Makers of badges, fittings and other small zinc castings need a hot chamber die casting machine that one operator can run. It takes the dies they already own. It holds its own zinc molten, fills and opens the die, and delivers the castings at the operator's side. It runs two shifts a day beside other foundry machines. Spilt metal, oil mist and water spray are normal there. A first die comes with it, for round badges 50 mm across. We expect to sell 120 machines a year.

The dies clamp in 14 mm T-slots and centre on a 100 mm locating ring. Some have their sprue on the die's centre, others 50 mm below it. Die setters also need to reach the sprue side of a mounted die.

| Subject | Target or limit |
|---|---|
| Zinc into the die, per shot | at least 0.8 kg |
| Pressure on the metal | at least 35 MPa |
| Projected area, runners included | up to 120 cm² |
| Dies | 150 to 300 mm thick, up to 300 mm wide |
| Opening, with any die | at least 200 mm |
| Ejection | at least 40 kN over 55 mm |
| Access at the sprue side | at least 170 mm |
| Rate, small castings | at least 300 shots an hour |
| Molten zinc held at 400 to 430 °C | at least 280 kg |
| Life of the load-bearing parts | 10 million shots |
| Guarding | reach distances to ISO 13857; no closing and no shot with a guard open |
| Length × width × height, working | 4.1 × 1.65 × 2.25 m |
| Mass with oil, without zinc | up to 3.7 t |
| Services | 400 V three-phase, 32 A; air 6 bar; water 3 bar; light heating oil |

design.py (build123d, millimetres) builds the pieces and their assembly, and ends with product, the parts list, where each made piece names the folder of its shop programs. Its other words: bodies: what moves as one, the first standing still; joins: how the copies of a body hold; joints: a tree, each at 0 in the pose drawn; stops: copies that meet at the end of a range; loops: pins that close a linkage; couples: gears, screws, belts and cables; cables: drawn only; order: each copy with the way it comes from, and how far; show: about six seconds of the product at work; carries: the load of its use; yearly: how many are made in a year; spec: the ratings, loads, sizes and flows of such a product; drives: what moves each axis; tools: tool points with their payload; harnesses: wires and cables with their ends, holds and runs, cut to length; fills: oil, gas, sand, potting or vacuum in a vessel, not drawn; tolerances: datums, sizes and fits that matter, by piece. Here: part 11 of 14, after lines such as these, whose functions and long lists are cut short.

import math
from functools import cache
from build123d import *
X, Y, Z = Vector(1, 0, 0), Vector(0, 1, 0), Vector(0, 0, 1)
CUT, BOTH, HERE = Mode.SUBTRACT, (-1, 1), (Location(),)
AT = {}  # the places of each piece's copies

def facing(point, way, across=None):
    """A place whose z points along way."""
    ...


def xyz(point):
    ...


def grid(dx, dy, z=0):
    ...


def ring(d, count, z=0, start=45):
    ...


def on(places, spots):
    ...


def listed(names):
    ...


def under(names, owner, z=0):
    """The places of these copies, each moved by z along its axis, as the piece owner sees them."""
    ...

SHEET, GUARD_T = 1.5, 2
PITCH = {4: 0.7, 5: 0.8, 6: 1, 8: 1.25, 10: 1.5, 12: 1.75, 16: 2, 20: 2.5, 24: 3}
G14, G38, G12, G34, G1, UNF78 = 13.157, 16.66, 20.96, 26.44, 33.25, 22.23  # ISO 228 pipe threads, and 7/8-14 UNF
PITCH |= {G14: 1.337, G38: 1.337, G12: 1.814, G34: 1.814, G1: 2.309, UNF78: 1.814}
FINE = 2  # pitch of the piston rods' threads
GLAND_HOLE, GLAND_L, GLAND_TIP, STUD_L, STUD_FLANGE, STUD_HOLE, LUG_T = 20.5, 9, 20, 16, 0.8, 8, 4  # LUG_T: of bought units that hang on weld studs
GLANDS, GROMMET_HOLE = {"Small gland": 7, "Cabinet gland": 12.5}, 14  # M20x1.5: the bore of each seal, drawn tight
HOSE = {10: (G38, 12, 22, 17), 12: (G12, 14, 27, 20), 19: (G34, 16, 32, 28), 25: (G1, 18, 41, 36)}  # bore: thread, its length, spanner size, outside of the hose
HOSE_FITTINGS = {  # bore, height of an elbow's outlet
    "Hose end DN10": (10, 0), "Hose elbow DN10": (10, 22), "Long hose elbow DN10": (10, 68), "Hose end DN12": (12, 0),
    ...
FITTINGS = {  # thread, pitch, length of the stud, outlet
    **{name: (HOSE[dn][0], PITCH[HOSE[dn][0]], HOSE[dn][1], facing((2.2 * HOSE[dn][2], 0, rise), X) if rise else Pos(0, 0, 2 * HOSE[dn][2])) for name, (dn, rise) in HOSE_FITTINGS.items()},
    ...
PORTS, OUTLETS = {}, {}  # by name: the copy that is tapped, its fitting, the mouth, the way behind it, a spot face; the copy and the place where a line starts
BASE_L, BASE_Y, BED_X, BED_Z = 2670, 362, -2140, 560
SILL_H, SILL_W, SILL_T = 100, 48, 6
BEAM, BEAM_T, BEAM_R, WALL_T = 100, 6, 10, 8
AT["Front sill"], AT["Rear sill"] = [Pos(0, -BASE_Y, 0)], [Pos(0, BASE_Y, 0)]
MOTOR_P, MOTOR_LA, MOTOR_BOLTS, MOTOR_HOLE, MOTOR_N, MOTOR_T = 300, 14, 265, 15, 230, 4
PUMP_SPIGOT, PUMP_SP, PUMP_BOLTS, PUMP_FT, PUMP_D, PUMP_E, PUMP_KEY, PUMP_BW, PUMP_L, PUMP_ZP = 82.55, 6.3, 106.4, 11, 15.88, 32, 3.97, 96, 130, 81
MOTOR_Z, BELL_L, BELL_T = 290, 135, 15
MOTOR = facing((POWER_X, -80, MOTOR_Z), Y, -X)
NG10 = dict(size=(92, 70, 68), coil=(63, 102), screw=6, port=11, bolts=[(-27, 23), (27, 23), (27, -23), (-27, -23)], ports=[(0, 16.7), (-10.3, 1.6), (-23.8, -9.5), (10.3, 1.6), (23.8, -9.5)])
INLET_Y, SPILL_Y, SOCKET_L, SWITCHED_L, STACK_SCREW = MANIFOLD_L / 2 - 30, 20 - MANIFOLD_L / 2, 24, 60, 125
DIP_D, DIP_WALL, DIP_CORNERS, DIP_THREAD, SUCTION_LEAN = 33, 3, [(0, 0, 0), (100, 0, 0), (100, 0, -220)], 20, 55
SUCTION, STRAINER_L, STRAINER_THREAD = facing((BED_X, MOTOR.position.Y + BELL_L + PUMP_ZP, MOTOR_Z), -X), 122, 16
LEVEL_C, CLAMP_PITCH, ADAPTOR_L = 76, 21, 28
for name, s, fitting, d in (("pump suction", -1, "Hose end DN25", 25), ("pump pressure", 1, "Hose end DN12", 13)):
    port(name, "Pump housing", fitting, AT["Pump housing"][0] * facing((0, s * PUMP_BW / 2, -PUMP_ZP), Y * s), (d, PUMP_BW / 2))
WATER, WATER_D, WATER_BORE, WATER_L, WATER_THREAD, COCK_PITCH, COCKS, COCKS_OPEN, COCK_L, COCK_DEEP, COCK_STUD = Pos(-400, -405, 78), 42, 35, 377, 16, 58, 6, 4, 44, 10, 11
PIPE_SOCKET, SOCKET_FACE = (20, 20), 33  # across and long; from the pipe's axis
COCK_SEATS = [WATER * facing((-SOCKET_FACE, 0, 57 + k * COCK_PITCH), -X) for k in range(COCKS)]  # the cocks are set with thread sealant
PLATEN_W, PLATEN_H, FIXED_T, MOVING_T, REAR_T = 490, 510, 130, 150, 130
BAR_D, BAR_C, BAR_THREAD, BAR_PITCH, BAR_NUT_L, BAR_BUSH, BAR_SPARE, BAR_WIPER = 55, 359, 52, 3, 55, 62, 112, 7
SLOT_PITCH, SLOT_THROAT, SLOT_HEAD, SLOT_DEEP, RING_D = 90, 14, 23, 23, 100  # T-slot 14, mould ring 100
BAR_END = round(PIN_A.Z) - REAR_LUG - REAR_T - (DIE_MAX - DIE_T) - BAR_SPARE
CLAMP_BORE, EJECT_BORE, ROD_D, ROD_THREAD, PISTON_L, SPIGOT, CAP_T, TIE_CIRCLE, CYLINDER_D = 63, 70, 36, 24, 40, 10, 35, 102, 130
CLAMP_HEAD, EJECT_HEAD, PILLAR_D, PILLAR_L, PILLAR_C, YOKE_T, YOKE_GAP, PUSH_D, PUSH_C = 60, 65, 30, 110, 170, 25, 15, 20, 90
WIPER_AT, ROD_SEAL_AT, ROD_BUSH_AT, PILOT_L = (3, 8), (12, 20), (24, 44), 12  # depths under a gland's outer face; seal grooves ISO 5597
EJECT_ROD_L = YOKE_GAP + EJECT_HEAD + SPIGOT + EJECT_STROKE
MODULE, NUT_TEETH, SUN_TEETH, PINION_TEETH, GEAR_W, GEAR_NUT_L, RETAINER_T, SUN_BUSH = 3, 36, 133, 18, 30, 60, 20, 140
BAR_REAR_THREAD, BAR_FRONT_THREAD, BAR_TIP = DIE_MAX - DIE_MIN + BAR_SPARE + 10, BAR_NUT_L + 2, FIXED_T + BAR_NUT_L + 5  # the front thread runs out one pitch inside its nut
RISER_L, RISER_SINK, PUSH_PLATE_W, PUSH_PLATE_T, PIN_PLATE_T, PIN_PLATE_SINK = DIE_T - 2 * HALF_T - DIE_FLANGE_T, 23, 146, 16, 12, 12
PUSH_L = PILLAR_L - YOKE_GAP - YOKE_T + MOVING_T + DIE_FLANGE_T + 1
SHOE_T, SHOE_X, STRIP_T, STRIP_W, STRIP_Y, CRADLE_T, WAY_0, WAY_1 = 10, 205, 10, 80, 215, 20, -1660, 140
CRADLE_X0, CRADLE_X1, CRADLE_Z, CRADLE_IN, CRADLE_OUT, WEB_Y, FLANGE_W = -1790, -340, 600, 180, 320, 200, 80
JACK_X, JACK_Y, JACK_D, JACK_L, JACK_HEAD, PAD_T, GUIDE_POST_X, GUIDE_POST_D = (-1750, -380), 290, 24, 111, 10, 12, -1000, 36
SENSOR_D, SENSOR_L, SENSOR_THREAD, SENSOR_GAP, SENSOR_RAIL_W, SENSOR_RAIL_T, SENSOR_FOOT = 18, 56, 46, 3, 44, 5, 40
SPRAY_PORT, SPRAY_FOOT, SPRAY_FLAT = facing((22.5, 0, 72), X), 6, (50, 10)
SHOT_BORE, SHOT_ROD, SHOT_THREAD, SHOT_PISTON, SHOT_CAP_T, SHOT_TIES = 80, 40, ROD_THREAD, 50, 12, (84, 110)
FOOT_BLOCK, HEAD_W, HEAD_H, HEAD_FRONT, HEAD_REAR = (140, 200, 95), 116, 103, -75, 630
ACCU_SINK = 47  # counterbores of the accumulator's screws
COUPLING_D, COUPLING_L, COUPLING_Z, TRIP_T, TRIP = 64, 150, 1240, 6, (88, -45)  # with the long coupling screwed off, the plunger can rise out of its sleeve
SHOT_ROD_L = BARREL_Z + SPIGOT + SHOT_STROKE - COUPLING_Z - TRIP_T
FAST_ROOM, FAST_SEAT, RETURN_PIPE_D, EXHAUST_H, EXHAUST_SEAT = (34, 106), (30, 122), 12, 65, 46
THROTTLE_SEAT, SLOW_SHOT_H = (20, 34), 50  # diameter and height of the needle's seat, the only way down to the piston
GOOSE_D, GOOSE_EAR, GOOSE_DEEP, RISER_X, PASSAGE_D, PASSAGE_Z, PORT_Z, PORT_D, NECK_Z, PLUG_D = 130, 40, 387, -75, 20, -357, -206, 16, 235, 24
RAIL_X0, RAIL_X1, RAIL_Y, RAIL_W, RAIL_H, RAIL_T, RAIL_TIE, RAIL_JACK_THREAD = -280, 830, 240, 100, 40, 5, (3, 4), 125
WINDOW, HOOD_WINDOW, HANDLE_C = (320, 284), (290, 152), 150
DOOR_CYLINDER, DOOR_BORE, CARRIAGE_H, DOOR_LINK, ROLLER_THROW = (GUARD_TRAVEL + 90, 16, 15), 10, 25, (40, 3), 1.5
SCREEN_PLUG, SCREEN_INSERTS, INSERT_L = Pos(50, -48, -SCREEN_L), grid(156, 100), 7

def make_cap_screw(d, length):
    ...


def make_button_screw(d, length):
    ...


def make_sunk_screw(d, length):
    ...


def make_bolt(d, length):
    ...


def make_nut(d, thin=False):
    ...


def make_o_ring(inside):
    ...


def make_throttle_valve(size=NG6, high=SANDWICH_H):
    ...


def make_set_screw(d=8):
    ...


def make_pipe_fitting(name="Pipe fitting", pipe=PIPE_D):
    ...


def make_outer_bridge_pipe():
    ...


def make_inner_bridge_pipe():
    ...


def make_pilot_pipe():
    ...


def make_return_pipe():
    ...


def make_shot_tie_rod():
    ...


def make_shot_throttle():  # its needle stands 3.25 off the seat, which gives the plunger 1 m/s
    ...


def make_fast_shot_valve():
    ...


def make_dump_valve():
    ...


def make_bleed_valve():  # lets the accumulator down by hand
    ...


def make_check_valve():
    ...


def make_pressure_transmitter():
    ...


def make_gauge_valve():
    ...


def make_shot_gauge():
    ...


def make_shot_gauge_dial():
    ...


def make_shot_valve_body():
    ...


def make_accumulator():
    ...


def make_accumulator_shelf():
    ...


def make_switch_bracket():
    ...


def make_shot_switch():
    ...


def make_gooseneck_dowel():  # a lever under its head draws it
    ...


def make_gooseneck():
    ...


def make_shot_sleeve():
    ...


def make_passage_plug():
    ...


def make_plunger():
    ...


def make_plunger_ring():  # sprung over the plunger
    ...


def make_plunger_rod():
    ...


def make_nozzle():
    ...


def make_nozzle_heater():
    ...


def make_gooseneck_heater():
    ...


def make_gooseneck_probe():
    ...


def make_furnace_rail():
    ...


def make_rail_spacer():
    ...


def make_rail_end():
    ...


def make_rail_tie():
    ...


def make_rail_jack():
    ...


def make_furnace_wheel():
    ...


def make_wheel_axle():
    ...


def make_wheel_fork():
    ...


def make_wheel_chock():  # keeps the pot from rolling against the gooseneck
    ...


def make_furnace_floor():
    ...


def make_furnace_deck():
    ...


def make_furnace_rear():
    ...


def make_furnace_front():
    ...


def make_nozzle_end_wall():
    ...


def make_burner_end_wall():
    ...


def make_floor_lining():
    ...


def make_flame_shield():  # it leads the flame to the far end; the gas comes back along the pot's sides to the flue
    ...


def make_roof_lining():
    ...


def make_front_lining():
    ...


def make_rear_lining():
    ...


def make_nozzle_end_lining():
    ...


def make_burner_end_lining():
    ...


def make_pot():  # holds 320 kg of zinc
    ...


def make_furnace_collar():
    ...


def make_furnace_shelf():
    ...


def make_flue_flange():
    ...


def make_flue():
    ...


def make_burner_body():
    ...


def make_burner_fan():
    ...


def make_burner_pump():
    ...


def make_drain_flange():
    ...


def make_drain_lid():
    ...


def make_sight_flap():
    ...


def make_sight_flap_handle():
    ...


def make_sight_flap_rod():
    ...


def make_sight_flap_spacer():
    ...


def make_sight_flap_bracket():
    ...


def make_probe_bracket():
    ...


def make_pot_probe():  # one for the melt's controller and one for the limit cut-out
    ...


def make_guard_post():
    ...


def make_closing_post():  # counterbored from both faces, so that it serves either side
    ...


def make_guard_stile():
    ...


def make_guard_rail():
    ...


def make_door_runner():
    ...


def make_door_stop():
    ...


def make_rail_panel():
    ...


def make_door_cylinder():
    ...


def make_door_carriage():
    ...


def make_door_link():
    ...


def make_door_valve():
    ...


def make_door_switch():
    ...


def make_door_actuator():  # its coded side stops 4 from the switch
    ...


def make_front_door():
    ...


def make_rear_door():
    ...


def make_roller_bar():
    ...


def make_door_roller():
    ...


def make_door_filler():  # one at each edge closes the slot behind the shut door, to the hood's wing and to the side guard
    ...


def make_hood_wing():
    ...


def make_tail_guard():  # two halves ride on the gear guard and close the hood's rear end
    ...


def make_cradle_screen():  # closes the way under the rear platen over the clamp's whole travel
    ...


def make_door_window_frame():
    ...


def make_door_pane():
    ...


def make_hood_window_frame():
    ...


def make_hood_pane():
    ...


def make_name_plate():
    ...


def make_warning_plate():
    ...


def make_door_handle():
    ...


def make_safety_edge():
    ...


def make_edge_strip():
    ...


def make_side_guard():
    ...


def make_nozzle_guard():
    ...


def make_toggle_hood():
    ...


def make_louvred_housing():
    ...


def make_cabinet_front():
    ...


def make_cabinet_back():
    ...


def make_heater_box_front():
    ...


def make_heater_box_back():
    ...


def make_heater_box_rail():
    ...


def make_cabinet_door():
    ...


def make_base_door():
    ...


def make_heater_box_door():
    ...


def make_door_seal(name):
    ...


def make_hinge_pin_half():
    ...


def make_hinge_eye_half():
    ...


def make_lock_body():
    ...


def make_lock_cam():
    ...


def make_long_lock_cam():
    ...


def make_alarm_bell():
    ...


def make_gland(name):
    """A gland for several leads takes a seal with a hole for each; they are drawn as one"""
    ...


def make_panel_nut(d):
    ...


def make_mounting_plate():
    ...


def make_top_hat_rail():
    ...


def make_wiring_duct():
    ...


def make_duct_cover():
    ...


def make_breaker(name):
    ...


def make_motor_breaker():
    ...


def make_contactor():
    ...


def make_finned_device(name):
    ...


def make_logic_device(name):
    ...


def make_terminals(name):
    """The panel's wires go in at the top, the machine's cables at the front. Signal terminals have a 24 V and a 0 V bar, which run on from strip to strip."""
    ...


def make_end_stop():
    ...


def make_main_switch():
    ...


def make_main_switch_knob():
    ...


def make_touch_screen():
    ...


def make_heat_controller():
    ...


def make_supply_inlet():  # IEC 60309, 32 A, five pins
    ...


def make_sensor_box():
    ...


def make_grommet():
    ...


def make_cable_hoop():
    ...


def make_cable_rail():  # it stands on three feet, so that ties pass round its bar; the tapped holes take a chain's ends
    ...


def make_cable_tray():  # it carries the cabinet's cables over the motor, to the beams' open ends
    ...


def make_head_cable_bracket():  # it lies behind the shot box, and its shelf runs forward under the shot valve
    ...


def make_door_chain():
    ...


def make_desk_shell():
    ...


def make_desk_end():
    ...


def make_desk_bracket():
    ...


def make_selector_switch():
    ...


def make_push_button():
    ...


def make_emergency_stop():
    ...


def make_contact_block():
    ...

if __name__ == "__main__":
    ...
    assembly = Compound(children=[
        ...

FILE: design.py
        *on(AT["Shot tie rod"], [make_shot_tie_rod()]),  # Shot tie rod
        AT["Shot throttle"][0] * make_shot_throttle(),  # Shot throttle-1
        AT["Fast shot valve"][0] * make_fast_shot_valve(),  # Fast shot valve-1
        AT["Dump valve"][0] * make_dump_valve(),  # Dump valve-1
        AT["Bleed valve"][0] * make_bleed_valve(),  # Bleed valve-1
        AT["Check valve"][0] * make_check_valve(),  # Check valve-1
        AT["Pressure transmitter"][0] * make_pressure_transmitter(),  # Pressure transmitter-1
        AT["Gauge valve"][0] * make_gauge_valve(),  # Gauge valve-1
        AT["Shot gauge"][0] * make_shot_gauge(),  # Shot gauge-1
        AT["Shot gauge dial"][0] * make_shot_gauge_dial(),  # Shot gauge dial-1
        AT["Slow shot throttle"][0] * make_throttle_valve(NG10, SLOW_SHOT_H),  # Slow shot throttle-1
        AT["Shot valve body"][0] * make_shot_valve_body(),  # Shot valve body-1
        *on(AT["Shot valve screw"], [make_cap_screw(6, 110)]),  # Shot valve screw
        AT["Accumulator"][0] * make_accumulator(),  # Accumulator-1
        AT["Accumulator shelf"][0] * make_accumulator_shelf(),  # Accumulator shelf-1
        AT["Switch bracket"][0] * make_switch_bracket(),  # Switch bracket-1
        AT["Shot switch"][0] * make_shot_switch(),  # Shot switch-1
        AT["Pilot pipe"][0] * make_pilot_pipe(),  # Pilot pipe-1
        AT["Outer bridge pipe"][0] * make_outer_bridge_pipe(),  # Outer bridge pipe-1
        AT["Inner bridge pipe"][0] * make_inner_bridge_pipe(),  # Inner bridge pipe-1
        *on(AT["Pipe fitting"], [make_pipe_fitting()]),  # Pipe fitting
        AT["Return pipe"][0] * make_return_pipe(),  # Return pipe-1
        *on(AT["Large pipe fitting"], [make_pipe_fitting("Large pipe fitting", RETURN_PIPE_D)]),  # Large pipe fitting
        AT["Gooseneck"][0] * make_gooseneck(),  # Gooseneck-1
        *on(AT["Gooseneck dowel"], [make_gooseneck_dowel()]),  # Gooseneck dowel
        AT["Shot sleeve"][0] * make_shot_sleeve(),  # Shot sleeve-1
        *on(AT["Passage plug"], [make_passage_plug()]),  # Passage plug

        AT["Plunger"][0] * make_plunger(),  # Plunger-1
        *on(AT["Plunger ring"], [make_plunger_ring()]),  # Plunger ring
        AT["Plunger rod"][0] * make_plunger_rod(),  # Plunger rod-1
        AT["Nozzle"][0] * make_nozzle(),  # Nozzle-1
        AT["Nozzle heater"][0] * make_nozzle_heater(),  # Nozzle heater-1
        *on(AT["Gooseneck heater"], [make_gooseneck_heater()]),  # Gooseneck heater
        AT["Gooseneck probe"][0] * make_gooseneck_probe(),  # Gooseneck probe-1
        *on(AT["Furnace rail"], [make_furnace_rail()]),  # Furnace rail
        AT["Rail end"][0] * make_rail_end(),  # Rail end-1
        AT["Rail tie"][0] * make_rail_tie(),  # Rail tie-1
        *on(AT["Rail spacer"], [make_rail_spacer()]),  # Rail spacer
        *on(AT["Rail jack"], [make_rail_jack()]),  # Rail jack
        *on(AT["Furnace wheel"], [make_furnace_wheel()]),  # Furnace wheel
        *on(AT["Wheel axle"], [make_wheel_axle()]),  # Wheel axle
        *on(AT["Wheel fork"], [make_wheel_fork()]),  # Wheel fork
        *on(AT["Wheel chock"], [make_wheel_chock()]),  # Wheel chock
        AT["Furnace floor"][0] * make_furnace_floor(),  # Furnace floor-1
        AT["Furnace deck"][0] * make_furnace_deck(),  # Furnace deck-1
        AT["Furnace collar"][0] * make_furnace_collar(),  # Furnace collar-1
        AT["Pot"][0] * make_pot(),  # Pot-1
        AT["Furnace front"][0] * make_furnace_front(),  # Furnace front-1
        AT["Furnace rear"][0] * make_furnace_rear(),  # Furnace rear-1
        AT["Nozzle end wall"][0] * make_nozzle_end_wall(),  # Nozzle end wall-1
        AT["Burner end wall"][0] * make_burner_end_wall(),  # Burner end wall-1
        AT["Floor lining"][0] * make_floor_lining(),  # Floor lining-1
        AT["Flame shield"][0] * make_flame_shield(),  # Flame shield-1
        AT["Roof lining"][0] * make_roof_lining(),  # Roof lining-1
        AT["Front lining"][0] * make_front_lining(),  # Front lining-1
        AT["Rear lining"][0] * make_rear_lining(),  # Rear lining-1
        AT["Nozzle end lining"][0] * make_nozzle_end_lining(),  # Nozzle end lining-1
        AT["Burner end lining"][0] * make_burner_end_lining(),  # Burner end lining-1
        AT["Furnace shelf"][0] * make_furnace_shelf(),  # Furnace shelf-1
        AT["Flue flange"][0] * make_flue_flange(),  # Flue flange-1
        AT["Flue"][0] * make_flue(),  # Flue-1
        AT["Burner body"][0] * make_burner_body(),  # Burner body-1
        AT["Burner fan"][0] * make_burner_fan(),  # Burner fan-1
        AT["Burner pump"][0] * make_burner_pump(),  # Burner pump-1
        AT["Drain flange"][0] * make_drain_flange(),  # Drain flange-1
        AT["Drain lid"][0] * make_drain_lid(),  # Drain lid-1
        AT["Sight flap"][0] * make_sight_flap(),  # Sight flap-1
        AT["Sight flap handle"][0] * make_sight_flap_handle(),  # Sight flap handle-1
        AT["Sight flap rod"][0] * make_sight_flap_rod(),  # Sight flap rod-1
        *on(AT["Sight flap spacer"], [make_sight_flap_spacer()]),  # Sight flap spacer
        AT["Sight flap bracket"][0] * make_sight_flap_bracket(),  # Sight flap bracket-1
        *on(AT["Probe bracket"], [make_probe_bracket()]),  # Probe bracket
        *on(AT["Pot probe"], [make_pot_probe()]),  # Pot probe
        *on(AT["Guard post"], [make_guard_post()]),  # Guard post
        *on(AT["Closing post"], [make_closing_post()]),  # Closing post
        *on(AT["Guard rail"], [make_guard_rail()]),  # Guard rail
        *on(AT["Door runner"], [make_door_runner()]),  # Door runner
        *on(AT["Guard stile"], [make_guard_stile()]),  # Guard stile
        *on(AT["Door stop"], [make_door_stop()]),  # Door stop
        *on(AT["Rail panel"], [make_rail_panel()]),  # Rail panel
        AT["Door cylinder"][0] * make_door_cylinder(),  # Door cylinder-1
        AT["Door carriage"][0] * make_door_carriage(),  # Door carriage-1
        AT["Door link"][0] * make_door_link(),  # Door link-1
        AT["Door valve"][0] * make_door_valve(),  # Door valve-1
        AT["Front door"][0] * make_front_door(),  # Front door-1
        AT["Rear door"][0] * make_rear_door(),  # Rear door-1
        *on(AT["Roller bar"], [make_roller_bar()]),  # Roller bar
        *on(AT["Door roller"], [make_door_roller()]),  # Door roller
        *on(AT["Door filler"], [make_door_filler()]),  # Door filler
        *on(AT["Door window frame"], [make_door_window_frame()]),  # Door window frame
        *on(AT["Door pane"], [make_door_pane()]),  # Door pane
        AT["Name plate"][0] * make_name_plate(),  # Name plate-1
        *on(AT["Warning plate"], [make_warning_plate()]),  # Warning plate
        *on(AT["Door handle"], [make_door_handle()]),  # Door handle
        *on(AT["Safety edge"], [make_safety_edge()]),  # Safety edge
        *on(AT["Edge strip"], [make_edge_strip()]),  # Edge strip
        *on(AT["Door switch"], [make_door_switch()]),  # Door switch
        *on(AT["Door actuator"], [make_door_actuator()]),  # Door actuator
        *on(AT["Side guard"], [make_side_guard()]),  # Side guard
        AT["Nozzle guard"][0] * make_nozzle_guard(),  # Nozzle guard-1
        AT["Toggle hood"][0] * make_toggle_hood(),  # Toggle hood-1
        *on(AT["Hood wing"], [make_hood_wing()]),  # Hood wing
        *on(AT["Tail guard"], [make_tail_guard()]),  # Tail guard
        AT["Cradle screen"][0] * make_cradle_screen(),  # Cradle screen-1
        AT["Hood window frame"][0] * make_hood_window_frame(),  # Hood window frame-1
        AT["Hood pane"][0] * make_hood_pane(),  # Hood pane-1
        AT["Louvred housing"][0] * make_louvred_housing(),  # Louvred housing-1
        AT["Cabinet front"][0] * make_cabinet_front(),  # Cabinet front-1
        AT["Cabinet back"][0] * make_cabinet_back(),  # Cabinet back-1
        AT["Alarm bell"][0] * make_alarm_bell(),  # Alarm bell-1
        *on(AT["Cabinet gland"], [make_gland("Cabinet gland")]),  # Cabinet gland
        *on(AT["Small gland"], [make_gland("Small gland")]),  # Small gland
        AT["Heater box front"][0] * make_heater_box_front(),  # Heater box front-1
        AT["Heater box back"][0] * make_heater_box_back(),  # Heater box back-1
        *on(AT["Heater box rail"], [make_heater_box_rail()]),  # Heater box rail
        AT["Cabinet door"][0] * make_cabinet_door(),  # Cabinet door-1
        AT["Base door"][0] * make_base_door(),  # Base door-1
        AT["Heater box door"][0] * make_heater_box_door(),  # Heater box door-1
        *on(AT["Hinge pin half"], [make_hinge_pin_half()]),  # Hinge pin half
        *on(AT["Hinge eye half"], [make_hinge_eye_half()]),  # Hinge eye half
        *on(AT["Lock body"], [make_lock_body()]),  # Lock body
        *on(AT["Lock cam"], [make_lock_cam()]),  # Lock cam
        AT["Long lock cam"][0] * make_long_lock_cam(),  # Long lock cam-1
        AT["Desk bracket"][0] * make_desk_bracket(),  # Desk bracket-1
        AT["Desk shell"][0] * make_desk_shell(),  # Desk shell-1
        *on(AT["Desk end"], [make_desk_end()]),  # Desk end
        *on(AT["Selector switch"], [make_selector_switch()]),  # Selector switch
        *on(AT["Push button"], [make_push_button()]),  # Push button
        *on(AT["Emergency stop"], [make_emergency_stop()]),  # Emergency stop
        *on(AT["Contact block"], [make_contact_block()]),  # Contact block
        AT["Cabinet seal"][0] * make_door_seal("Cabinet"),  # Cabinet seal-1
        AT["Heater box seal"][0] * make_door_seal("Heater box"),  # Heater box seal-1
        *on(AT["Mounting plate"], [make_mounting_plate()]),  # Mounting plate
        *on(AT["Top hat rail"], [make_top_hat_rail()]),  # Top hat rail
        *on(AT["Wiring duct"], [make_wiring_duct()]),  # Wiring duct
        *on(AT["Duct cover"], [make_duct_cover()]),  # Duct cover
        *on(AT["End stop"], [make_end_stop()]),  # End stop
        AT["Main switch"][0] * make_main_switch(),  # Main switch-1
        AT["Main switch knob"][0] * make_main_switch_knob(),  # Main switch knob-1
        AT["Main breaker"][0] * make_breaker("Main breaker"),  # Main breaker-1
        *on(AT["Breaker"], [make_breaker("Breaker")]),  # Breaker
        AT["Motor breaker"][0] * make_motor_breaker(),  # Motor breaker-1
        *on(AT["Contactor"], [make_contactor()]),  # Contactor
        AT["Power supply"][0] * make_finned_device("Power supply"),  # Power supply-1
        *on(AT["Solid state relay"], [make_finned_device("Solid state relay")]),  # Solid state relay
        AT["Safety relay"][0] * make_logic_device("Safety relay"),  # Safety relay-1
        AT["Controller"][0] * make_logic_device("Controller"),  # Controller-1
        *on(AT["Power terminals"], [make_terminals("Power terminals")]),  # Power terminals
        *on(AT["Signal terminals"], [make_terminals("Signal terminals")]),  # Signal terminals
        *on(AT["Heat controller"], [make_heat_controller()]),  # Heat controller
        AT["Touch screen"][0] * make_touch_screen(),  # Touch screen-1
        AT["Supply inlet"][0] * make_supply_inlet(),  # Supply inlet-1
        *on(AT["Sensor box"], [make_sensor_box()]),  # Sensor box
        *on(AT["Grommet"], [make_grommet()]),  # Grommet
        *on(AT["Cable hoop"], [make_cable_hoop()]),  # Cable hoop
        AT["Cable tray"][0] * make_cable_tray(),  # Cable tray-1
        *on(AT["Cable rail"], [make_cable_rail()]),  # Cable rail
        AT["Head cable bracket"][0] * make_head_cable_bracket(),  # Head cable bracket-1
        *on(AT["Door chain"], [make_door_chain()]),  # Door chain
        *on(AT["Hex bolt M8x20"], [make_bolt(8, 20)]),  # Hex bolt M8x20
        *on(AT["Hex bolt M10x25"], [make_bolt(10, 25)]),  # Hex bolt M10x25
        *on(AT["Hex bolt M12x30"], [make_bolt(12, 30)]),  # Hex bolt M12x30
        *on(AT["Hex bolt M16x50"], [make_bolt(16, 50)]),  # Hex bolt M16x50
        *on(AT["Set screw M8x12"], [make_set_screw()]),  # Set screw M8x12
        *on(AT["Hex nut M6"], [make_nut(6)]),  # Hex nut M6
        *on(AT["Hex nut M10"], [make_nut(10)]),  # Hex nut M10
        *on(AT["Hex nut M12"], [make_nut(12)]),  # Hex nut M12
        *on(AT["Hex nut M16"], [make_nut(16)]),  # Hex nut M16
        *on(AT["Hex nut M24"], [make_nut(24)]),  # Hex nut M24
        *on(AT["Lock nut M20"], [make_panel_nut(20)]),  # Lock nut M20
        *on(AT["Cap screw M5x20"], [make_cap_screw(5, 20)]),  # Cap screw M5x20
        *on(AT["Cap screw M6x12"], [make_cap_screw(6, 12)]),  # Cap screw M6x12
        *on(AT["Cap screw M8x35"], [make_cap_screw(8, 35)]),  # Cap screw M8x35
        *on(AT["Cap screw M8x60"], [make_cap_screw(8, 60)]),  # Cap screw M8x60
        *on(AT["Cap screw M12x40"], [make_cap_screw(12, 40)]),  # Cap screw M12x40
        *on(AT["Cap screw M12x100"], [make_cap_screw(12, 100)]),  # Cap screw M12x100
        *on(AT["Cap screw M16x80"], [make_cap_screw(16, 80)]),  # Cap screw M16x80
        *on(AT["Button screw M4x6"], [make_button_screw(4, 6)]),  # Button screw M4x6
        *on(AT["Button screw M4x12"], [make_button_screw(4, 12)]),  # Button screw M4x12
        *on(AT["Countersunk screw M8x20"], [make_sunk_screw(8, 20)]),  # Countersunk screw M8x20
        *on(AT["Barrel ring"], [make_o_ring(59)]),  # Barrel ring
    ])


# ---- Parts list
STANDARD = {
    "ISO2338 4x40": "Jack pin",
    "ISO2338 12x40": "Frame dowel",
    "ISO4017 M8x20": "Hex bolt M8x20",
    "ISO4017 M10x25": "Hex bolt M10x25",
    "ISO4017 M12x30": "Hex bolt M12x30",
    "ISO4017 M16x50": "Hex bolt M16x50",
    "ISO4026 M8x12": "Set screw M8x12",
    "ISO4032 M6": "Hex nut M6",
    "ISO4032 M10": "Hex nut M10",
    "ISO4032 M12": "Hex nut M12",
    "ISO4032 M16": "Hex nut M16",
    "ISO4032 M20": "Hex nut M20",
    "ISO4032 M24": "Hex nut M24",
    "ISO4035 M24": "Jack lock nut",
    "ISO4762 M5x20": "Cap screw M5x20",
    "ISO4762 M5x85": "Sandwich screw",
    "ISO4762 M6x12": "Cap screw M6x12",
    "ISO4762 M6x110": "Shot valve screw",
    "ISO4762 M8x35": "Cap screw M8x35",
    "ISO4762 M8x60": "Cap screw M8x60",
    "ISO4762 M12x40": "Cap screw M12x40",
    "ISO4762 M12x100": "Cap screw M12x100",
    "ISO4762 M16x80": "Cap screw M16x80",
    "ISO7380 M4x6": "Button screw M4x6",
    "ISO7380 M4x12": "Button screw M4x12",
    "ISO10642 M8x20": "Countersunk screw M8x20",
    "ORING 22x2.5": "Rod ring",
    "ORING 40x2.5": "Face ring",
    "ORING 59x2.5": "Barrel ring",
    "ORING 62x2.5": "Traverse cap ring",
    "ORING 66x2.5": "Ejector barrel ring",
    "ORING 76x2.5": "Shot barrel ring",
}
BLUE, YELLOW, GREY, BLACK, SILVER, RED = "#0f4fa3 paint", "#f2b90f paint", "#cbc9bd paint", "#17181a paint", "#c4c4c8 paint", "#a3141c paint"
S235, S355, DC01, C45, CRMO, CASE, H13, IRON, BRONZE = "mild steel S235", "structural steel S355", "steel DC01", "steel C45", "alloy steel 42CrMo4", "case-hardening steel 20MnCr5", "tool steel H13", "ductile iron GJS-600", "bronze CuSn12"
MADE = [  # material, finish, pieces
    (S235, BLUE, """Front sill, Rear sill, Pocket rib, Floor tie, Motor plate, Tank floor, Tank end, Tank partition, Tank baffle, Tank front, Tank rear, Tank lid, Gauge post,
        Wall post, Front wall, Rear wall, Bulkhead, Chute, Chute flap rod, Front beam, Rear beam, Cross beam, Leg end plate, Leg cheek, Leg face, Leg back, Leg cap, Leg gusset, Housing arm,
        Manhole cover, Gauge bracket, Water pipe, Water main, Cable hoop, Cable rail, Cable tray, Jack pad, Cradle post, Cradle foot, Cradle web, Cradle flange, Cradle rib, Cradle tie, Hood arm, Cap pipe,
        Pilot pipe, Return pipe, Outer bridge pipe, Inner bridge pipe, Accumulator shelf, Heater box rail, Retainer plate, Guide rod stay"""),
    (S235, SILVER, """Furnace rail, Rail spacer, Rail end, Rail tie, Rail jack, Wheel fork, Wheel chock, Furnace floor, Furnace deck, Furnace collar, Furnace front, Furnace rear, Nozzle end wall,
        Burner end wall, Furnace shelf, Flue flange, Flue, Drain flange, Drain lid, Sight flap, Sight flap handle, Sight flap rod, Sight flap spacer, Sight flap bracket, Probe bracket"""),
    (S235, BLACK, "Guard post, Closing post, Guard rail, Guard stile, Door runner, Door stop, Desk bracket, Sprayer post, Sprayer arm, Cross block, Switch bracket"),
    (S235, YELLOW, "Roller bar, Door window frame, Edge strip, Door link"),
    (S235, GREY, "Hood window frame"),
    (S235, "steel", "Dip pipe"),
    (S235, "zinc steel", "Keeper plate, Retainer spacer, Trip arm, Trip rod, Clamp sensor rail, Ejector sensor rail, Height sensor bracket, Nozzle sensor bracket"),
    (DC01, BLUE, "Louvred housing, Base door, Cradle screen, Head cable bracket"),
    ("aluminium 5052-H32", BLUE, "Chute flap"),
    ("aluminium 6063-T6", "aluminium", "Flap strip"),
    (DC01, YELLOW, "Front door, Rear door, Door filler, Side guard, Nozzle guard"),
    (DC01, GREY, "Toggle hood, Hood wing, Gear guard, Tail guard, Rail panel, Cabinet front, Cabinet back, Cabinet door, Heater box front, Heater box back, Heater box door, Desk shell, Desk end"),
    (S355, BLUE, "Rear link, Front link, Drive link, Clamp barrel, Ejector barrel, Shot barrel, Ejector yoke"),
    (S355, "steel", "Traverse barrel"),
    (C45, BLUE, "Valve manifold, Clamp cylinder head, Clamp cylinder cap, Ejector head, Ejector cap, Traverse gland, Traverse cap, Foot block, Shot cylinder cap, Head block, Gib"),
    (C45, "blackened steel", "Jack screw, Sun gear, Thick washer, Plunger coupling"),
    (C45, "steel", "Wear strip, Push rod, Die back plate, Die riser, Die push plate, Die pin plate"),
    (C45, "chrome", "Guide rod, Ejector pillar, Clamp piston rod, Ejector piston rod, Traverse rod"),
    (C45, SILVER, "Furnace wheel, Wheel axle"),
    (CRMO, "steel", "Tie bar"),
    (CRMO, "chrome", "Shot piston rod"),
    (CRMO, "blackened steel", "Tie bar nut, Gear nut, Pinion, Gooseneck dowel"),
    (CRMO, BLUE, "Clamp tie rod, Ejector tie rod, Shot tie rod"),
    (CASE, "steel", "Toggle pin, Link pin, Crosshead pin, Die guide pin"),
    (H13, "steel", "Cover die, Ejector die, Sprue bush, Spreader, Shot sleeve, Passage plug, Plunger, Plunger rod, Nozzle"),
    ("cast steel", "blackened steel", "Gooseneck"),  # a hot-work grade
    ("cast steel", BLUE, "Fixed platen, Moving platen, Rear platen, Crosshead, Injection frame"),
    (IRON, "cast iron", "Clamp piston, Ejector piston, Shot piston"),
    ("cast iron", "cast iron", "Pot"),
    (BRONZE, "bronze", "Platen bush, Crosshead bush, Sun gear bush, Shoe, Rod bush, Traverse rod bush, Shot rod bush"),
    ("bronze CuAl10", "bronze", "Toggle bush, Drive link bush"),
    ("firebrick", "firebrick", "Floor lining"),
    ("ceramic fibre board", "ceramic fibre board", "Front lining, Rear lining, Nozzle end lining, Burner end lining, Roof lining"),
    ("PC", "clear", "Door pane, Hood pane"),
    ("aluminium 5052-H32", "aluminium", "Name plate, Warning plate"),
    ("galvanised steel DX51D", "zinc steel", "Mounting plate"),
    ("rubber NBR", "black rubber", "Manhole gasket"),
]
BOUGHT = {  # unit: its pieces, each with finish and grams
    "three-phase motor 132M B5 with its fan cowl, 7.5 kW, 1450 rpm, 400/690 V": [("Motor housing", BLUE, 41860), ("Motor shaft", "steel", 4140)],
    "vane pump 23 cm3, SAE A, 170 bar": [("Pump housing", BLUE, 4750), ("Pump shaft", "steel", 86)],
    "bell housing with foot, IEC 132 B5 to SAE A": [("Bell housing", "aluminium", 6500)],
    "jaw coupling size 38, bores 38 and 15.88": [("Jaw coupling", "aluminium", 1100)],
    "directional valve NG6, 4/3 centred, 24 V dc, 60 L/min": [("Valve body", "blackened steel", 1972)],
    "directional valve NG6, 4/3 tandem centre, 24 V dc, 60 L/min": [("Unloading valve body", "blackened steel", 1972)],
    "sandwich valve NG6, pilot check A B, 60 L/min": [("Pilot check valve", "blackened steel", 923)],
    "socket head bolt M5x125, 12.9, from the kit for a stack of NG6 valves": [("Stack screw", "blackened steel", 21)],
    "sandwich valve NG6, throttle check A B, meter-out, 60 L/min": [("Throttle valve", "blackened steel", 1100)],
    "sandwich valve NG6, pressure reducing in P, 20 to 140 bar": [("Reducing valve", "blackened steel", 1150)],
    "sandwich valve NG6, relief A to T, 7 to 70 bar": [("Low pressure valve", "blackened steel", 1100)],
    "sandwich valve NG6, fast and slow, throttle in T with solenoid bypass, 24 V dc": [("Creep valve", "blackened steel", 1400)],
    "sandwich valve NG6, poppet in P, normally shut, with position switch, 24 V dc": [("Guard valve", "blackened steel", 1400)],
    "sandwich valve NG10, throttle check A B, meter-in, 120 L/min": [("Slow shot throttle", BLUE, 2600)],
    "directional valve NG10, 4/3 centred, 24 V dc, 120 L/min": [("Shot valve body", BLUE, 5105)],
    "solenoid poppet cartridge M36x2, normally shut, 24 V dc, 300 L/min": [("Fast shot valve", BLUE, 1100)],
    "solenoid poppet cartridge size 10, normally open, 24 V dc": [("Dump valve", BLUE, 380)],
    "needle cartridge size 10 with hand knob, shuts tight, 250 bar": [("Bleed valve", BLUE, 170)],
    "cartridge check valve size 10, free from side to nose, 57 L/min": [("Check valve", "zinc steel", 80)],
    "poppet valve DN25, normally shut, with 3/2 solenoid pilot 24 V dc and its port seal, flange mounted, outlet G1, 250 L/min": [("Exhaust valve", BLUE, 2300)],
    "pressure transmitter G1/4, 250 bar, 24 V dc, plug M12": [("Pressure transmitter", "stainless steel", 90)],
    "cartridge safety relief valve size 10, direct acting, 70 to 210 bar, with a sealable cap": [("Relief valve", "zinc steel", 200)],
    "suction strainer M33x2, 100 um, 63 L/min": [("Suction strainer", "zinc steel", 300)],
    "spin-on return filter G3/4 with bracket, 10 um, 60 L/min": [("Return filter", "#e8e8e4 paint", 1500)],
    "weld socket G1/4": [("Pipe socket", BLUE, 28)],
    "weld socket G3/4": [("Tank socket", BLUE, 88)],
    "weld socket G1": [("Large tank socket", BLUE, 110)],
    **{
        f"hydraulic hose fitting DN{dn}, {'long elbow' if 'Long' in name else 'elbow' if rise else 'straight'}, with port adaptor": [(name, "zinc steel", round(HOSE[dn][2] ** 2 * (2.5 * HOSE[dn][2] + 1.4 * rise) / 290))]
        for name, (dn, rise) in HOSE_FITTINGS.items()
    },
    "triple hose clamp 17 on a weld plate, DIN 3015": [("Triple hose clamp", "zinc steel", 120)],
    "screw plug DIN 908 G1/4 with seal": [("Plug", "zinc steel", 15)],
    "screw plug DIN 908 G3/8 with seal": [("Large plug", "zinc steel", 26)],
    "test coupling G1/4 with micro hose end": [("Test point", "zinc steel", 65)],
    "gauge adaptor G1/4 with micro hose end": [("Gauge adaptor", "zinc steel", 32)],
    "hose tail G1/4 for 10 hose": [("Hose tail", "brass", 25)],
    "lubrication elbow M8x1 for 4 tube": [("Oil elbow", "brass", 14)],
    "grease nipple DIN 71412 A, M8x1": [("Grease nipple", "zinc steel", 5)],
    "single-line oil distributor, 8 metered outlets for 4 tube": [("Oil distributor", "aluminium", 230)],
    "wrapped plain bush 55 x 60 x 25, PTFE lined": [("Stay bush", "bronze", 85)],
    "wrapped plain bush 30 x 34 x 25, PTFE lined": [("Yoke bush", "bronze", 38)],
    "short inductive sensor M18 x 56, flush, 5 mm, PNP 24 V, plug M12": [("Limit sensor", "nickel", 45)],
    "magnetostrictive linear transducer, flat profile, stroke 250, 24 V dc, 0 to 10 V, plug M12": [("Stroke transducer", "aluminium", 450)],
    "floating position magnet for a linear transducer, in a plastic holder": [("Position magnet", "black plastic", 15)],
    "lock nut M18x1": [("Sensor nut", "nickel", 10)],
    "U-cup seal ISO 5597 for a 36 rod, groove 46 x 8, polyurethane 93 Shore A": [("Rod seal", "blue rubber", 4.5)],
    "U-cup seal ISO 5597 for a 32 rod, groove 42 x 8, FKM": [("Traverse rod seal", "black rubber", 6)],
    "U-cup seal ISO 5597 for a 40 rod, groove 50 x 8, PTFE-faced FKM, 5 m/s": [("Shot rod seal", "black rubber", 7)],
    "rod wiper 36 x 44 x 5, polyurethane": [("Rod wiper", "blue rubber", 2.7)],
    "rod wiper 32 x 40 x 5, polyurethane": [("Traverse wiper", "blue rubber", 2.4)],
    "rod wiper 40 x 48 x 5, FKM": [("Shot wiper", "black rubber", 4.5)],
    "rod wiper 55 x 62 x 7, polyurethane, machined to size, press-in": [("Bar wiper", "blue rubber", 5)],
    "filler breather with basket, 10 um": [("Filler breather", "chrome", 250)],
    "shell and tube oil cooler, 60 L/min, 5 kW": [("Oil cooler", BLUE, 11000)],
    "oil level gauge 76 mm centres, M10": [("Oil level gauge", "aluminium", 113)],
    "pressure gauge 50, back entry G1/4, 250 bar": [("System gauge", "stainless steel", 130), ("System gauge dial", "white plastic", 10)],
    "pressure gauge 100, back entry G1/4, 250 bar": [("Shot gauge", BLACK, 600), ("Shot gauge dial", "white plastic", 30)],
    "malleable iron cap 1 1/4 in": [("Water cap", BLUE, 200)],
    "malleable iron union elbow 1 1/4 in to G1": [("Water elbow", BLUE, 900)],
    "ball valve G1/4, male and female, lever, DN 8, 30 bar": [("Cock body", "nickel", 110), ("Cock handle", "black plastic", 35)],
    "oil lubricator with timer, 4 L, 230 V 25 W": [("Lubricator head", "#d8d8d4 paint", 2600), ("Lubricator tank", "clear", 400)],
    "air filter-regulator and lubricator G1/4 with push-in fittings for 8 tube, 10 bar": [("Air service unit", "aluminium", 632)],
    "air dump valve 3/2, G1/4 with push-in fittings for 8 tube, 24 V dc": [("Air valve", "aluminium", 332)],
    "capacitor discharge weld stud M6x16": [("Weld stud", "steel", 3)],
    "orbit motor 160 cm3, SAE A, shaft 25, 300 N m": [("Orbit motor", BLACK, 6000), ("Orbit motor shaft", "steel", 400)],
    "hydraulic piston seal 63 x 52 x 4.2, polyurethane ring on an NBR O-ring": [("Clamp piston seal", "blue rubber", 5)],
    "hydraulic piston seal 70 x 59 x 4.2, polyurethane ring on an NBR O-ring": [("Ejector piston seal", "blue rubber", 5.5)],
    "hydraulic piston seal 80 x 69 x 4.2, PTFE-faced FKM": [("Shot piston seal", "black rubber", 10)],
    "hydraulic piston seal 50 x 39 x 4.2, PTFE-faced FKM": [("Traverse piston seal", "black rubber", 6)],
    "nitrided ejector pin ISO 6751, 6 x 200, keyed head, cut to length": [("Ejector pin", "steel", 42)],
    "T-slot nut DIN 508 M12 x 14": [("T nut", "blackened steel", 35)],
    "die sprayer with non-rotating air cylinder 32 x 250, twin jet, valve 24 V dc, 6 bar": [("Sprayer cylinder", "aluminium", 1700), ("Sprayer valve", "black plastic", 250), ("Sprayer rod", "chrome", 300), ("Spray nozzle", "brass", 120)],
    "straight cutting ring fitting 8 L, G1/4": [("Pipe fitting", BLUE, 40)],
    "straight cutting ring fitting 12 L, G3/8": [("Large pipe fitting", BLUE, 70)],
    "cartridge needle valve M30x1.5 for a 20 seat, 300 L/min": [("Shot throttle", BLUE, 700)],
    "sandwich gauge isolating valve, 250 bar": [("Gauge valve", BLUE, 1800)],
    "piston accumulator 16 L, 210 bar, flange mounted": [("Accumulator", BLUE, 78000)],
    "slot proximity switch 24 V dc PNP": [("Shot switch", "#cfc9b8 plastic", 70)],
    "photoelectric sensor 24 V dc PNP": [("Drop sensor", "black plastic", 40)],
    "coded safety interlock switch 24 V dc": [("Door switch", "red plastic", 90)],
    "coded actuator for the safety interlock": [("Door actuator", "red plastic", 25)],
    "rodless air cylinder 10 x 845, cushioned, with speed controls, 6 bar": [("Door cylinder", "aluminium", 520), ("Door carriage", "aluminium", 30)],
    "air valve 5/3, centre vented, with through supply, 24 V dc": [("Door valve", "aluminium", 260)],
    "split piston ring 45 x 4 x 2, nitrided hot-work steel": [("Plunger ring", "steel", 8.5)],
    "nozzle heater 50 x 170, 230 V 1500 W, with thermocouple": [("Nozzle heater", "stainless steel", 900)],
    "screw-in cartridge heater 12.5 x 150, M16x1.5, 230 V 500 W": [("Gooseneck heater", "stainless steel", 110)],
    "sheathed thermocouple K 6 x 32, M10x1": [("Gooseneck probe", "stainless steel", 25)],
    "sheathed thermocouple K 10 x 260 with head, M12x1": [("Pot probe", "aluminium", 330)],
    "silicon carbide kiln batt 480 x 400 x 12, 1450 C": [("Flame shield", "firebrick", 6200)],
    "light oil burner 60 kW, 230 V 170 W, with flame monitor": [("Burner body", RED, 5500), ("Burner fan", "black plastic", 3600), ("Burner pump", "steel", 800)],
    "grooved track roller 34 on an eccentric bush, throw 1.5, with screw M8": [("Door roller", "steel", 95)],
    "bow handle 150 centres, M6": [("Door handle", "black plastic", 90)],
    "safety edge 690 long, 8.2 kohm, 24 V dc": [("Safety edge", "#c9c9c4 plastic", 350)],
    "weld-on hinge 10 x 40": [("Hinge pin half", "steel", 13), ("Hinge eye half", "steel", 8)],
    "quarter-turn cabinet lock, M20x1.5": [("Lock body", "chrome", 70), ("Lock cam", "zinc steel", 35), ("Long lock cam", "zinc steel", 45)],
    "panel alarm bell 100, 24 V dc, M20x1.5": [("Alarm bell", "chrome", 250)],
    "cable gland M20x1.5 for cables of 4 to 8, IP68": [("Small gland", "grey plastic", 12)],
    "cable gland M20x1.5 for cables of 10 to 14, IP68": [("Cabinet gland", "grey plastic", 12)],
    "lock nut M20x1.5": [("Lock nut M20", "nickel", 10)],
    "selector switch head 22, three positions": [("Selector switch", "black plastic", 25)],
    "push button head 22": [("Push button", "#1f8a46 plastic", 20)],
    "emergency stop head 22, mushroom 40, latching": [("Emergency stop", "red plastic", 40)],
    "contact block with M22 mounting ring, 2 NO with bridged commons + 2 NC with positive opening, 24 V dc 3 A": [("Contact block", "grey plastic", 35)],
    "elbow hose tail G1/4 for 10 hose": [("Elbow tail", "brass", 38)],
    "bulkhead air coupling plug DN7.2, M20x1.5, with push-in for 8 tube": [("Air inlet", "nickel", 62)],
    "pressure can for release agent, 3 L, stainless, 8 bar, with dip tube, air tee, check and relief valves": [("Agent can", "stainless steel", 2900)],
    "fuel oil filter G1/4 with fusible shut-off valve and bracket": [("Fuel filter", "aluminium", 520)],
    "self-adhesive door seal frame 508 x 254, EPDM": [("Cabinet seal", "black rubber", 60)],
    "self-adhesive door seal frame 394 x 286, EPDM": [("Heater box seal", "black rubber", 55)],
    "DIN rail 35 x 7.5, perforated, cut to 236": [("Top hat rail", "zinc steel", 85)],
    "wide-slot wiring duct 25 x 40, cut to 230": [("Wiring duct", "grey plastic", 38)],
    "clip-on cover for wiring duct 25, cut to 230": [("Duct cover", "grey plastic", 11)],
    "end clamp for DIN rail 35": [("End stop", "grey plastic", 9)],
    "main switch, 3-pole load break 32 A 400 V, padlockable, IP65": [("Main switch", "yellow plastic", 220), ("Main switch knob", "red plastic", 25)],
    "circuit breaker 3-pole C25 400 V, with rail clip": [("Main breaker", "white plastic", 330)],
    "circuit breaker 1-pole C10 230 V, with rail clip": [("Breaker", "white plastic", 110)],
    "motor circuit breaker 13 to 18 A 400 V, with rail clip": [("Motor breaker", "grey plastic", 280)],
    "contactor 3-pole 18 A 400 V with mirror contact, coil 24 V dc, with rail clip": [("Contactor", "grey plastic", 490)],
    "power supply 230 V to 24 V dc 10 A, with four electronic fuses, with rail clip": [("Power supply", "aluminium", 620)],
    "solid state relay 20 A 230 V with heat sink, input 4 to 32 V dc, with rail clip": [("Solid state relay", "black plastic", 260)],
    "configurable safety relay 24 V dc for stop, interlocks and edges, outputs 6 A, with rail clip": [("Safety relay", "yellow plastic", 300)],
    "programmable controller 24 V dc, 36 inputs, 2 analogue, 26 outputs of 2 A, with rail clip": [("Controller", "#3c4046 plastic", 640)],
    "terminal strip, 8 earth terminals and 14 through terminals with plug-in bridges, spring type for 0.5 to 6 mm2, each with rail clip": [("Power terminals", "grey plastic", 245)],
    "terminal strip, 21 push-in sensor terminals 1.5 mm2 with bridged plus and minus levels, each with rail clip": [("Signal terminals", "grey plastic", 90)],
    "touch panel 5.7 inch, 24 V dc 7 W, RS-485": [("Touch screen", "#2b2e33 plastic", 620)],
    "temperature controller 48 x 48 with panel clip, 24 V dc, thermocouple K, output for relay, thermal cut-out contact": [("Heat controller", "black plastic", 120)],
    "wall inlet IEC 60309, 3P+N+E, 32 A 400 V, mains supply": [("Supply inlet", "red plastic", 390)],
    "junction box with 8 M12 sockets of two signals and an M23 19-pin trunk socket, 24 V dc, IP67": [("Sensor box", "black plastic", 290)],
    "energy chain R32, 10 x 5.6 inside, 580 long, with end brackets": [("Door chain", "black plastic", 40)],
    "push-in rubber grommet, hole 14, bore 10": [("Grommet", "black rubber", 1)],
}


pieces = {name: {"folder": name.lower().replace(" ", "_"), "material": material, "finish": finish} for material, finish, names in MADE for name in listed(names)}
pieces |= {name: {"bought": size} for size, names in STANDARD.items() for name in listed(names)}
pieces |= {name: {"bought": unit, "finish": finish, "grams": grams} for unit, parts in BOUGHT.items() for name, finish, grams in parts}
for name in listed("Hex nut M16, Hex bolt M16x50, Cap screw M8x60"):
    pieces[name]["finish"] = BLUE
for name in listed("Clamp piston seal, Ejector piston seal, Rod seal, Rod wiper, Traverse wiper, Bar wiper"):
    pieces[name]["material"] = "rubber PU"
for name in listed("Pipe socket, Tank socket, Large tank socket"):
    pieces[name]["material"] = S235
for name in listed("Shot piston seal, Shot rod seal, Shot wiper, Traverse piston seal, Traverse rod seal, Barrel ring, Traverse cap ring, Face ring"):  # near the furnace
    pieces[name]["material"] = "rubber FKM"
for name in listed("Cabinet seal, Heater box seal, Grommet"):
    pieces[name]["material"] = "rubber EPDM"


def screwed(male, female, d, pitch, z0, z1, which=slice(None), spare=0):
    """Lists a thread that runs from z0 to z1 on the piece male, and its tapped holes in the first copy of female."""
    for name, places in ((male, HERE), (female, on([AT[female][0].inverse()], AT[male][which]))):
        for place in places:
            thread = {"male": name == male, "d": d, "pitch": pitch, "from": xyz(place * Pos(0, 0, z0)), "to": xyz(place * Pos(0, 0, z1 + spare * (name == male)))}
            if thread not in pieces[name].setdefault("threads", []):
                pieces[name]["threads"].append(thread)


def tapped(name, d, pitch, z0, z1, places=HERE, male=False):
    pieces[name].setdefault("threads", []).extend({"male": male, "d": d, "pitch": pitch, "from": xyz(p * Pos(0, 0, z0)), "to": xyz(p * Pos(0, 0, z1))} for p in places)


FIRST, G14_PITCH, THIN_WALLS = slice(1), PITCH[G14], {"Pipe socket": PIPE_SOCKET[1], "Water main": 8, "Tank end": WALL_T}
tapped("Tie bar", BAR_THREAD, BAR_PITCH, BAR_END, BAR_END + BAR_REAR_THREAD, male=True)
tapped("Gear nut", BAR_THREAD, BAR_PITCH, -GEAR_NUT_L, 0)
screwed("Tie bar", "Tie bar nut", BAR_THREAD, BAR_PITCH, FIXED_T, FIXED_T + BAR_NUT_L, FIRST)
screwed("Guide rod", "Rear platen", ROD_THREAD, 3, -34, 0)
screwed("Clamp tie rod", "Rear platen", 12, 1.75, -20, 0, spare=6)
screwed("Clamp piston rod", "Clamp piston", ROD_THREAD, FINE, 2 - PISTON_L, -PILOT_L)
screwed("Ejector piston rod", "Ejector piston", ROD_THREAD, FINE, 2 - PISTON_L, -PILOT_L)
screwed("Ejector piston rod", "Ejector yoke", ROD_THREAD, FINE, EJECT_ROD_L, EJECT_ROD_L + YOKE_T - 1)
screwed("Ejector tie rod", "Ejector head", 12, 1.75, -20, 0, spare=6)
screwed("Ejector pillar", "Moving platen", 16, 2, PILLAR_L, PILLAR_L + 25)
screwed("Push rod", "Die push plate", 12, 1.75, PUSH_L, PUSH_L + PUSH_PLATE_T - 1)
tapped("Jack screw", JACK_D, PITCH[JACK_D], JACK_HEAD, JACK_L, male=True)
tapped("Cradle foot", JACK_D, 3, -CRADLE_T / 2, CRADLE_T / 2, [Pos(x, CRADLE_IN - JACK_Y) for x in JACK_X])
screwed("Sprayer post", "Fixed platen", 20, 2.5, -30, 0)
screwed("Shot tie rod", "Injection frame", 16, 2, -32, 0, spare=6)

screwed("Shot piston rod", "Shot piston", SHOT_THREAD, FINE, SHOT_ROD_L + PILOT_L, SHOT_ROD_L + SHOT_PISTON - 2)
screwed("Shot piston rod", "Plunger coupling", SHOT_THREAD, FINE, -40, -TRIP_T)
screwed("Plunger rod", "Plunger", ROD_THREAD, FINE, -28, 0)
screwed("Passage plug", "Gooseneck", PLUG_D, FINE, -17, 0)
tapped("Trip rod", 10, 1.5, -45, 20, male=True)
tapped("Trip arm", 10, 1.5, 0, TRIP_T, [Pos(*TRIP)])
for name, male in (("Dip pipe", True), ("Suction strainer", False)):
    tapped(name, DIP_D, FINE, 0, DIP_THREAD if male else STRAINER_THREAD, under("Suction strainer", name), male)
screwed("Filler breather", "Tank lid", 48, 2, -WALL_T, 0)
screwed("System gauge", "Gauge adaptor", G14, G14_PITCH, -WALL_T - 8, -WALL_T, FIRST)
screwed("System gauge", "Head block", G14, G14_PITCH, -WALL_T - 8, -WALL_T, slice(2, 3))
screwed("Shot gauge", "Gauge valve", G14, G14_PITCH, -8, 0)
for name, (thread, pitch, long, _) in FITTINGS.items():
    tapped(name, thread, pitch, -long, 0, male=True)

for owner, fitting, mouth, _, _ in PORTS.values():
    (name, number), (thread, pitch, long, _) = owner.split("-"), FITTINGS[fitting.split("-")[0]]
    if number == "1":
        tapped(name, thread, pitch, -THIN_WALLS.get(name, long + 1.5 * pitch), 0, [AT[name][0].inverse() * mouth])
tapped("Limit sensor", SENSOR_D, 1, -SENSOR_THREAD, 0, male=True)
tapped("Stroke transducer", 4, PITCH[4], -SENSOR_RAIL_T - 9, -SENSOR_RAIL_T, under("Transducer screw", "Stroke transducer"))
tapped("Sensor nut", SENSOR_D, 1, 0, 5)
tapped("Cock body", G14, G14_PITCH, -COCK_STUD, 0, [AT["Cock body"][0].inverse() * COCK_SEATS[0]], male=True)
screwed("Water pipe", "Water elbow", WATER_D, PITCH[G1], 0, WATER_THREAD)
screwed("Water pipe", "Water cap", WATER_D, PITCH[G1], WATER_L - WATER_THREAD, WATER_L)
for name in ("Water elbow", "Water main"):
    tapped(name, G1, PITCH[G1], SILL_W, SILL_W + 16, [AT[name][0].inverse() * facing((WATER.position.X, -BASE_Y, SILL_H / 2), Y)], male=name == "Water elbow")
tapped("Oil level gauge", 10, 1.5, -21, 0, grid(0, LEVEL_C), male=True)
tapped("Weld stud", 6, 1, 0, STUD_L, male=True)
tapped("Gooseneck probe", 10, 1, -8, 0, male=True)
tapped("Stack screw", 5, PITCH[5], -STACK_SCREW, 22 - STACK_SCREW, male=True)
tapped("Rail jack", 12, PITCH[12], 0, RAIL_JACK_THREAD, male=True)
tapped("Door roller", 8, 1.25, -14, 0, male=True)
tapped("Door cylinder", 4, PITCH[4], -7, -SHEET, under("Door cylinder screw", "Door cylinder"))
tapped("Door carriage", 4, PITCH[4], -12.5, -DOOR_LINK[1], under("Door link screw", "Door carriage"))
tapped("Pot probe", 12, 1, -10, 0, male=True)
for name, long in (("Alarm bell", GLAND_L), *[(gland, GLAND_L) for gland in GLANDS], ("Air inlet", 14)):
    tapped(name, 20, 1.5, -long, 0, male=True)
tapped("Lock nut M20", 20, 1.5, 0, 5)
for name in ("Selector switch", "Push button", "Emergency stop"):
    tapped(name, 22, 1.5, -16, 0, male=True)
tapped("Contact block", 22, 1.5, 0, 16)
tapped("Touch screen", 4, PITCH[4], 0, INSERT_L, SCREEN_INSERTS)
tapped("Lock body", 20, 1.5, -8, 0, male=True)
screwed("Gooseneck heater", "Gooseneck", 16, 1.5, -12, 0)
screwed("Sprayer rod", "Spray nozzle", 10, 1.25, -22, -10)
tapped("Sprayer valve", G14, G14_PITCH, -6, 0, [SPRAY_PORT], male=True)
tapped("Sprayer cylinder", G14, G14_PITCH, -6, 0, [SPRAY_PORT])
tapped("Nozzle heater", 5, 0.8, -18, -10, on([AT["Nozzle heater"][0].inverse()], AT["Heater clamp screw"]))
tapped("Jaw coupling", 8, 1.25, -12, 4, on([MOTOR.inverse()], AT["Coupling screw"]))
tapped("T nut", 12, 1.75, -SLOT_THROAT - 8, 8 - SLOT_THROAT)
tapped("Door handle", 6, 1, 0, 14, grid(0, HANDLE_C))
tapped("Accumulator", 16, 2, -86, ACCU_SINK - HEAD_H, on([AT["Accumulator"][0].inverse()], AT["Accumulator screw"]))
tapped("Bell housing", 12, 1.75, 0, 20, ring(MOTOR_BOLTS, 4))
tapped("Bell housing", 10, 1.5, -PUMP_FT - BELL_T, -PUMP_FT, on([MOTOR.inverse()], AT["Pump bolt"]))
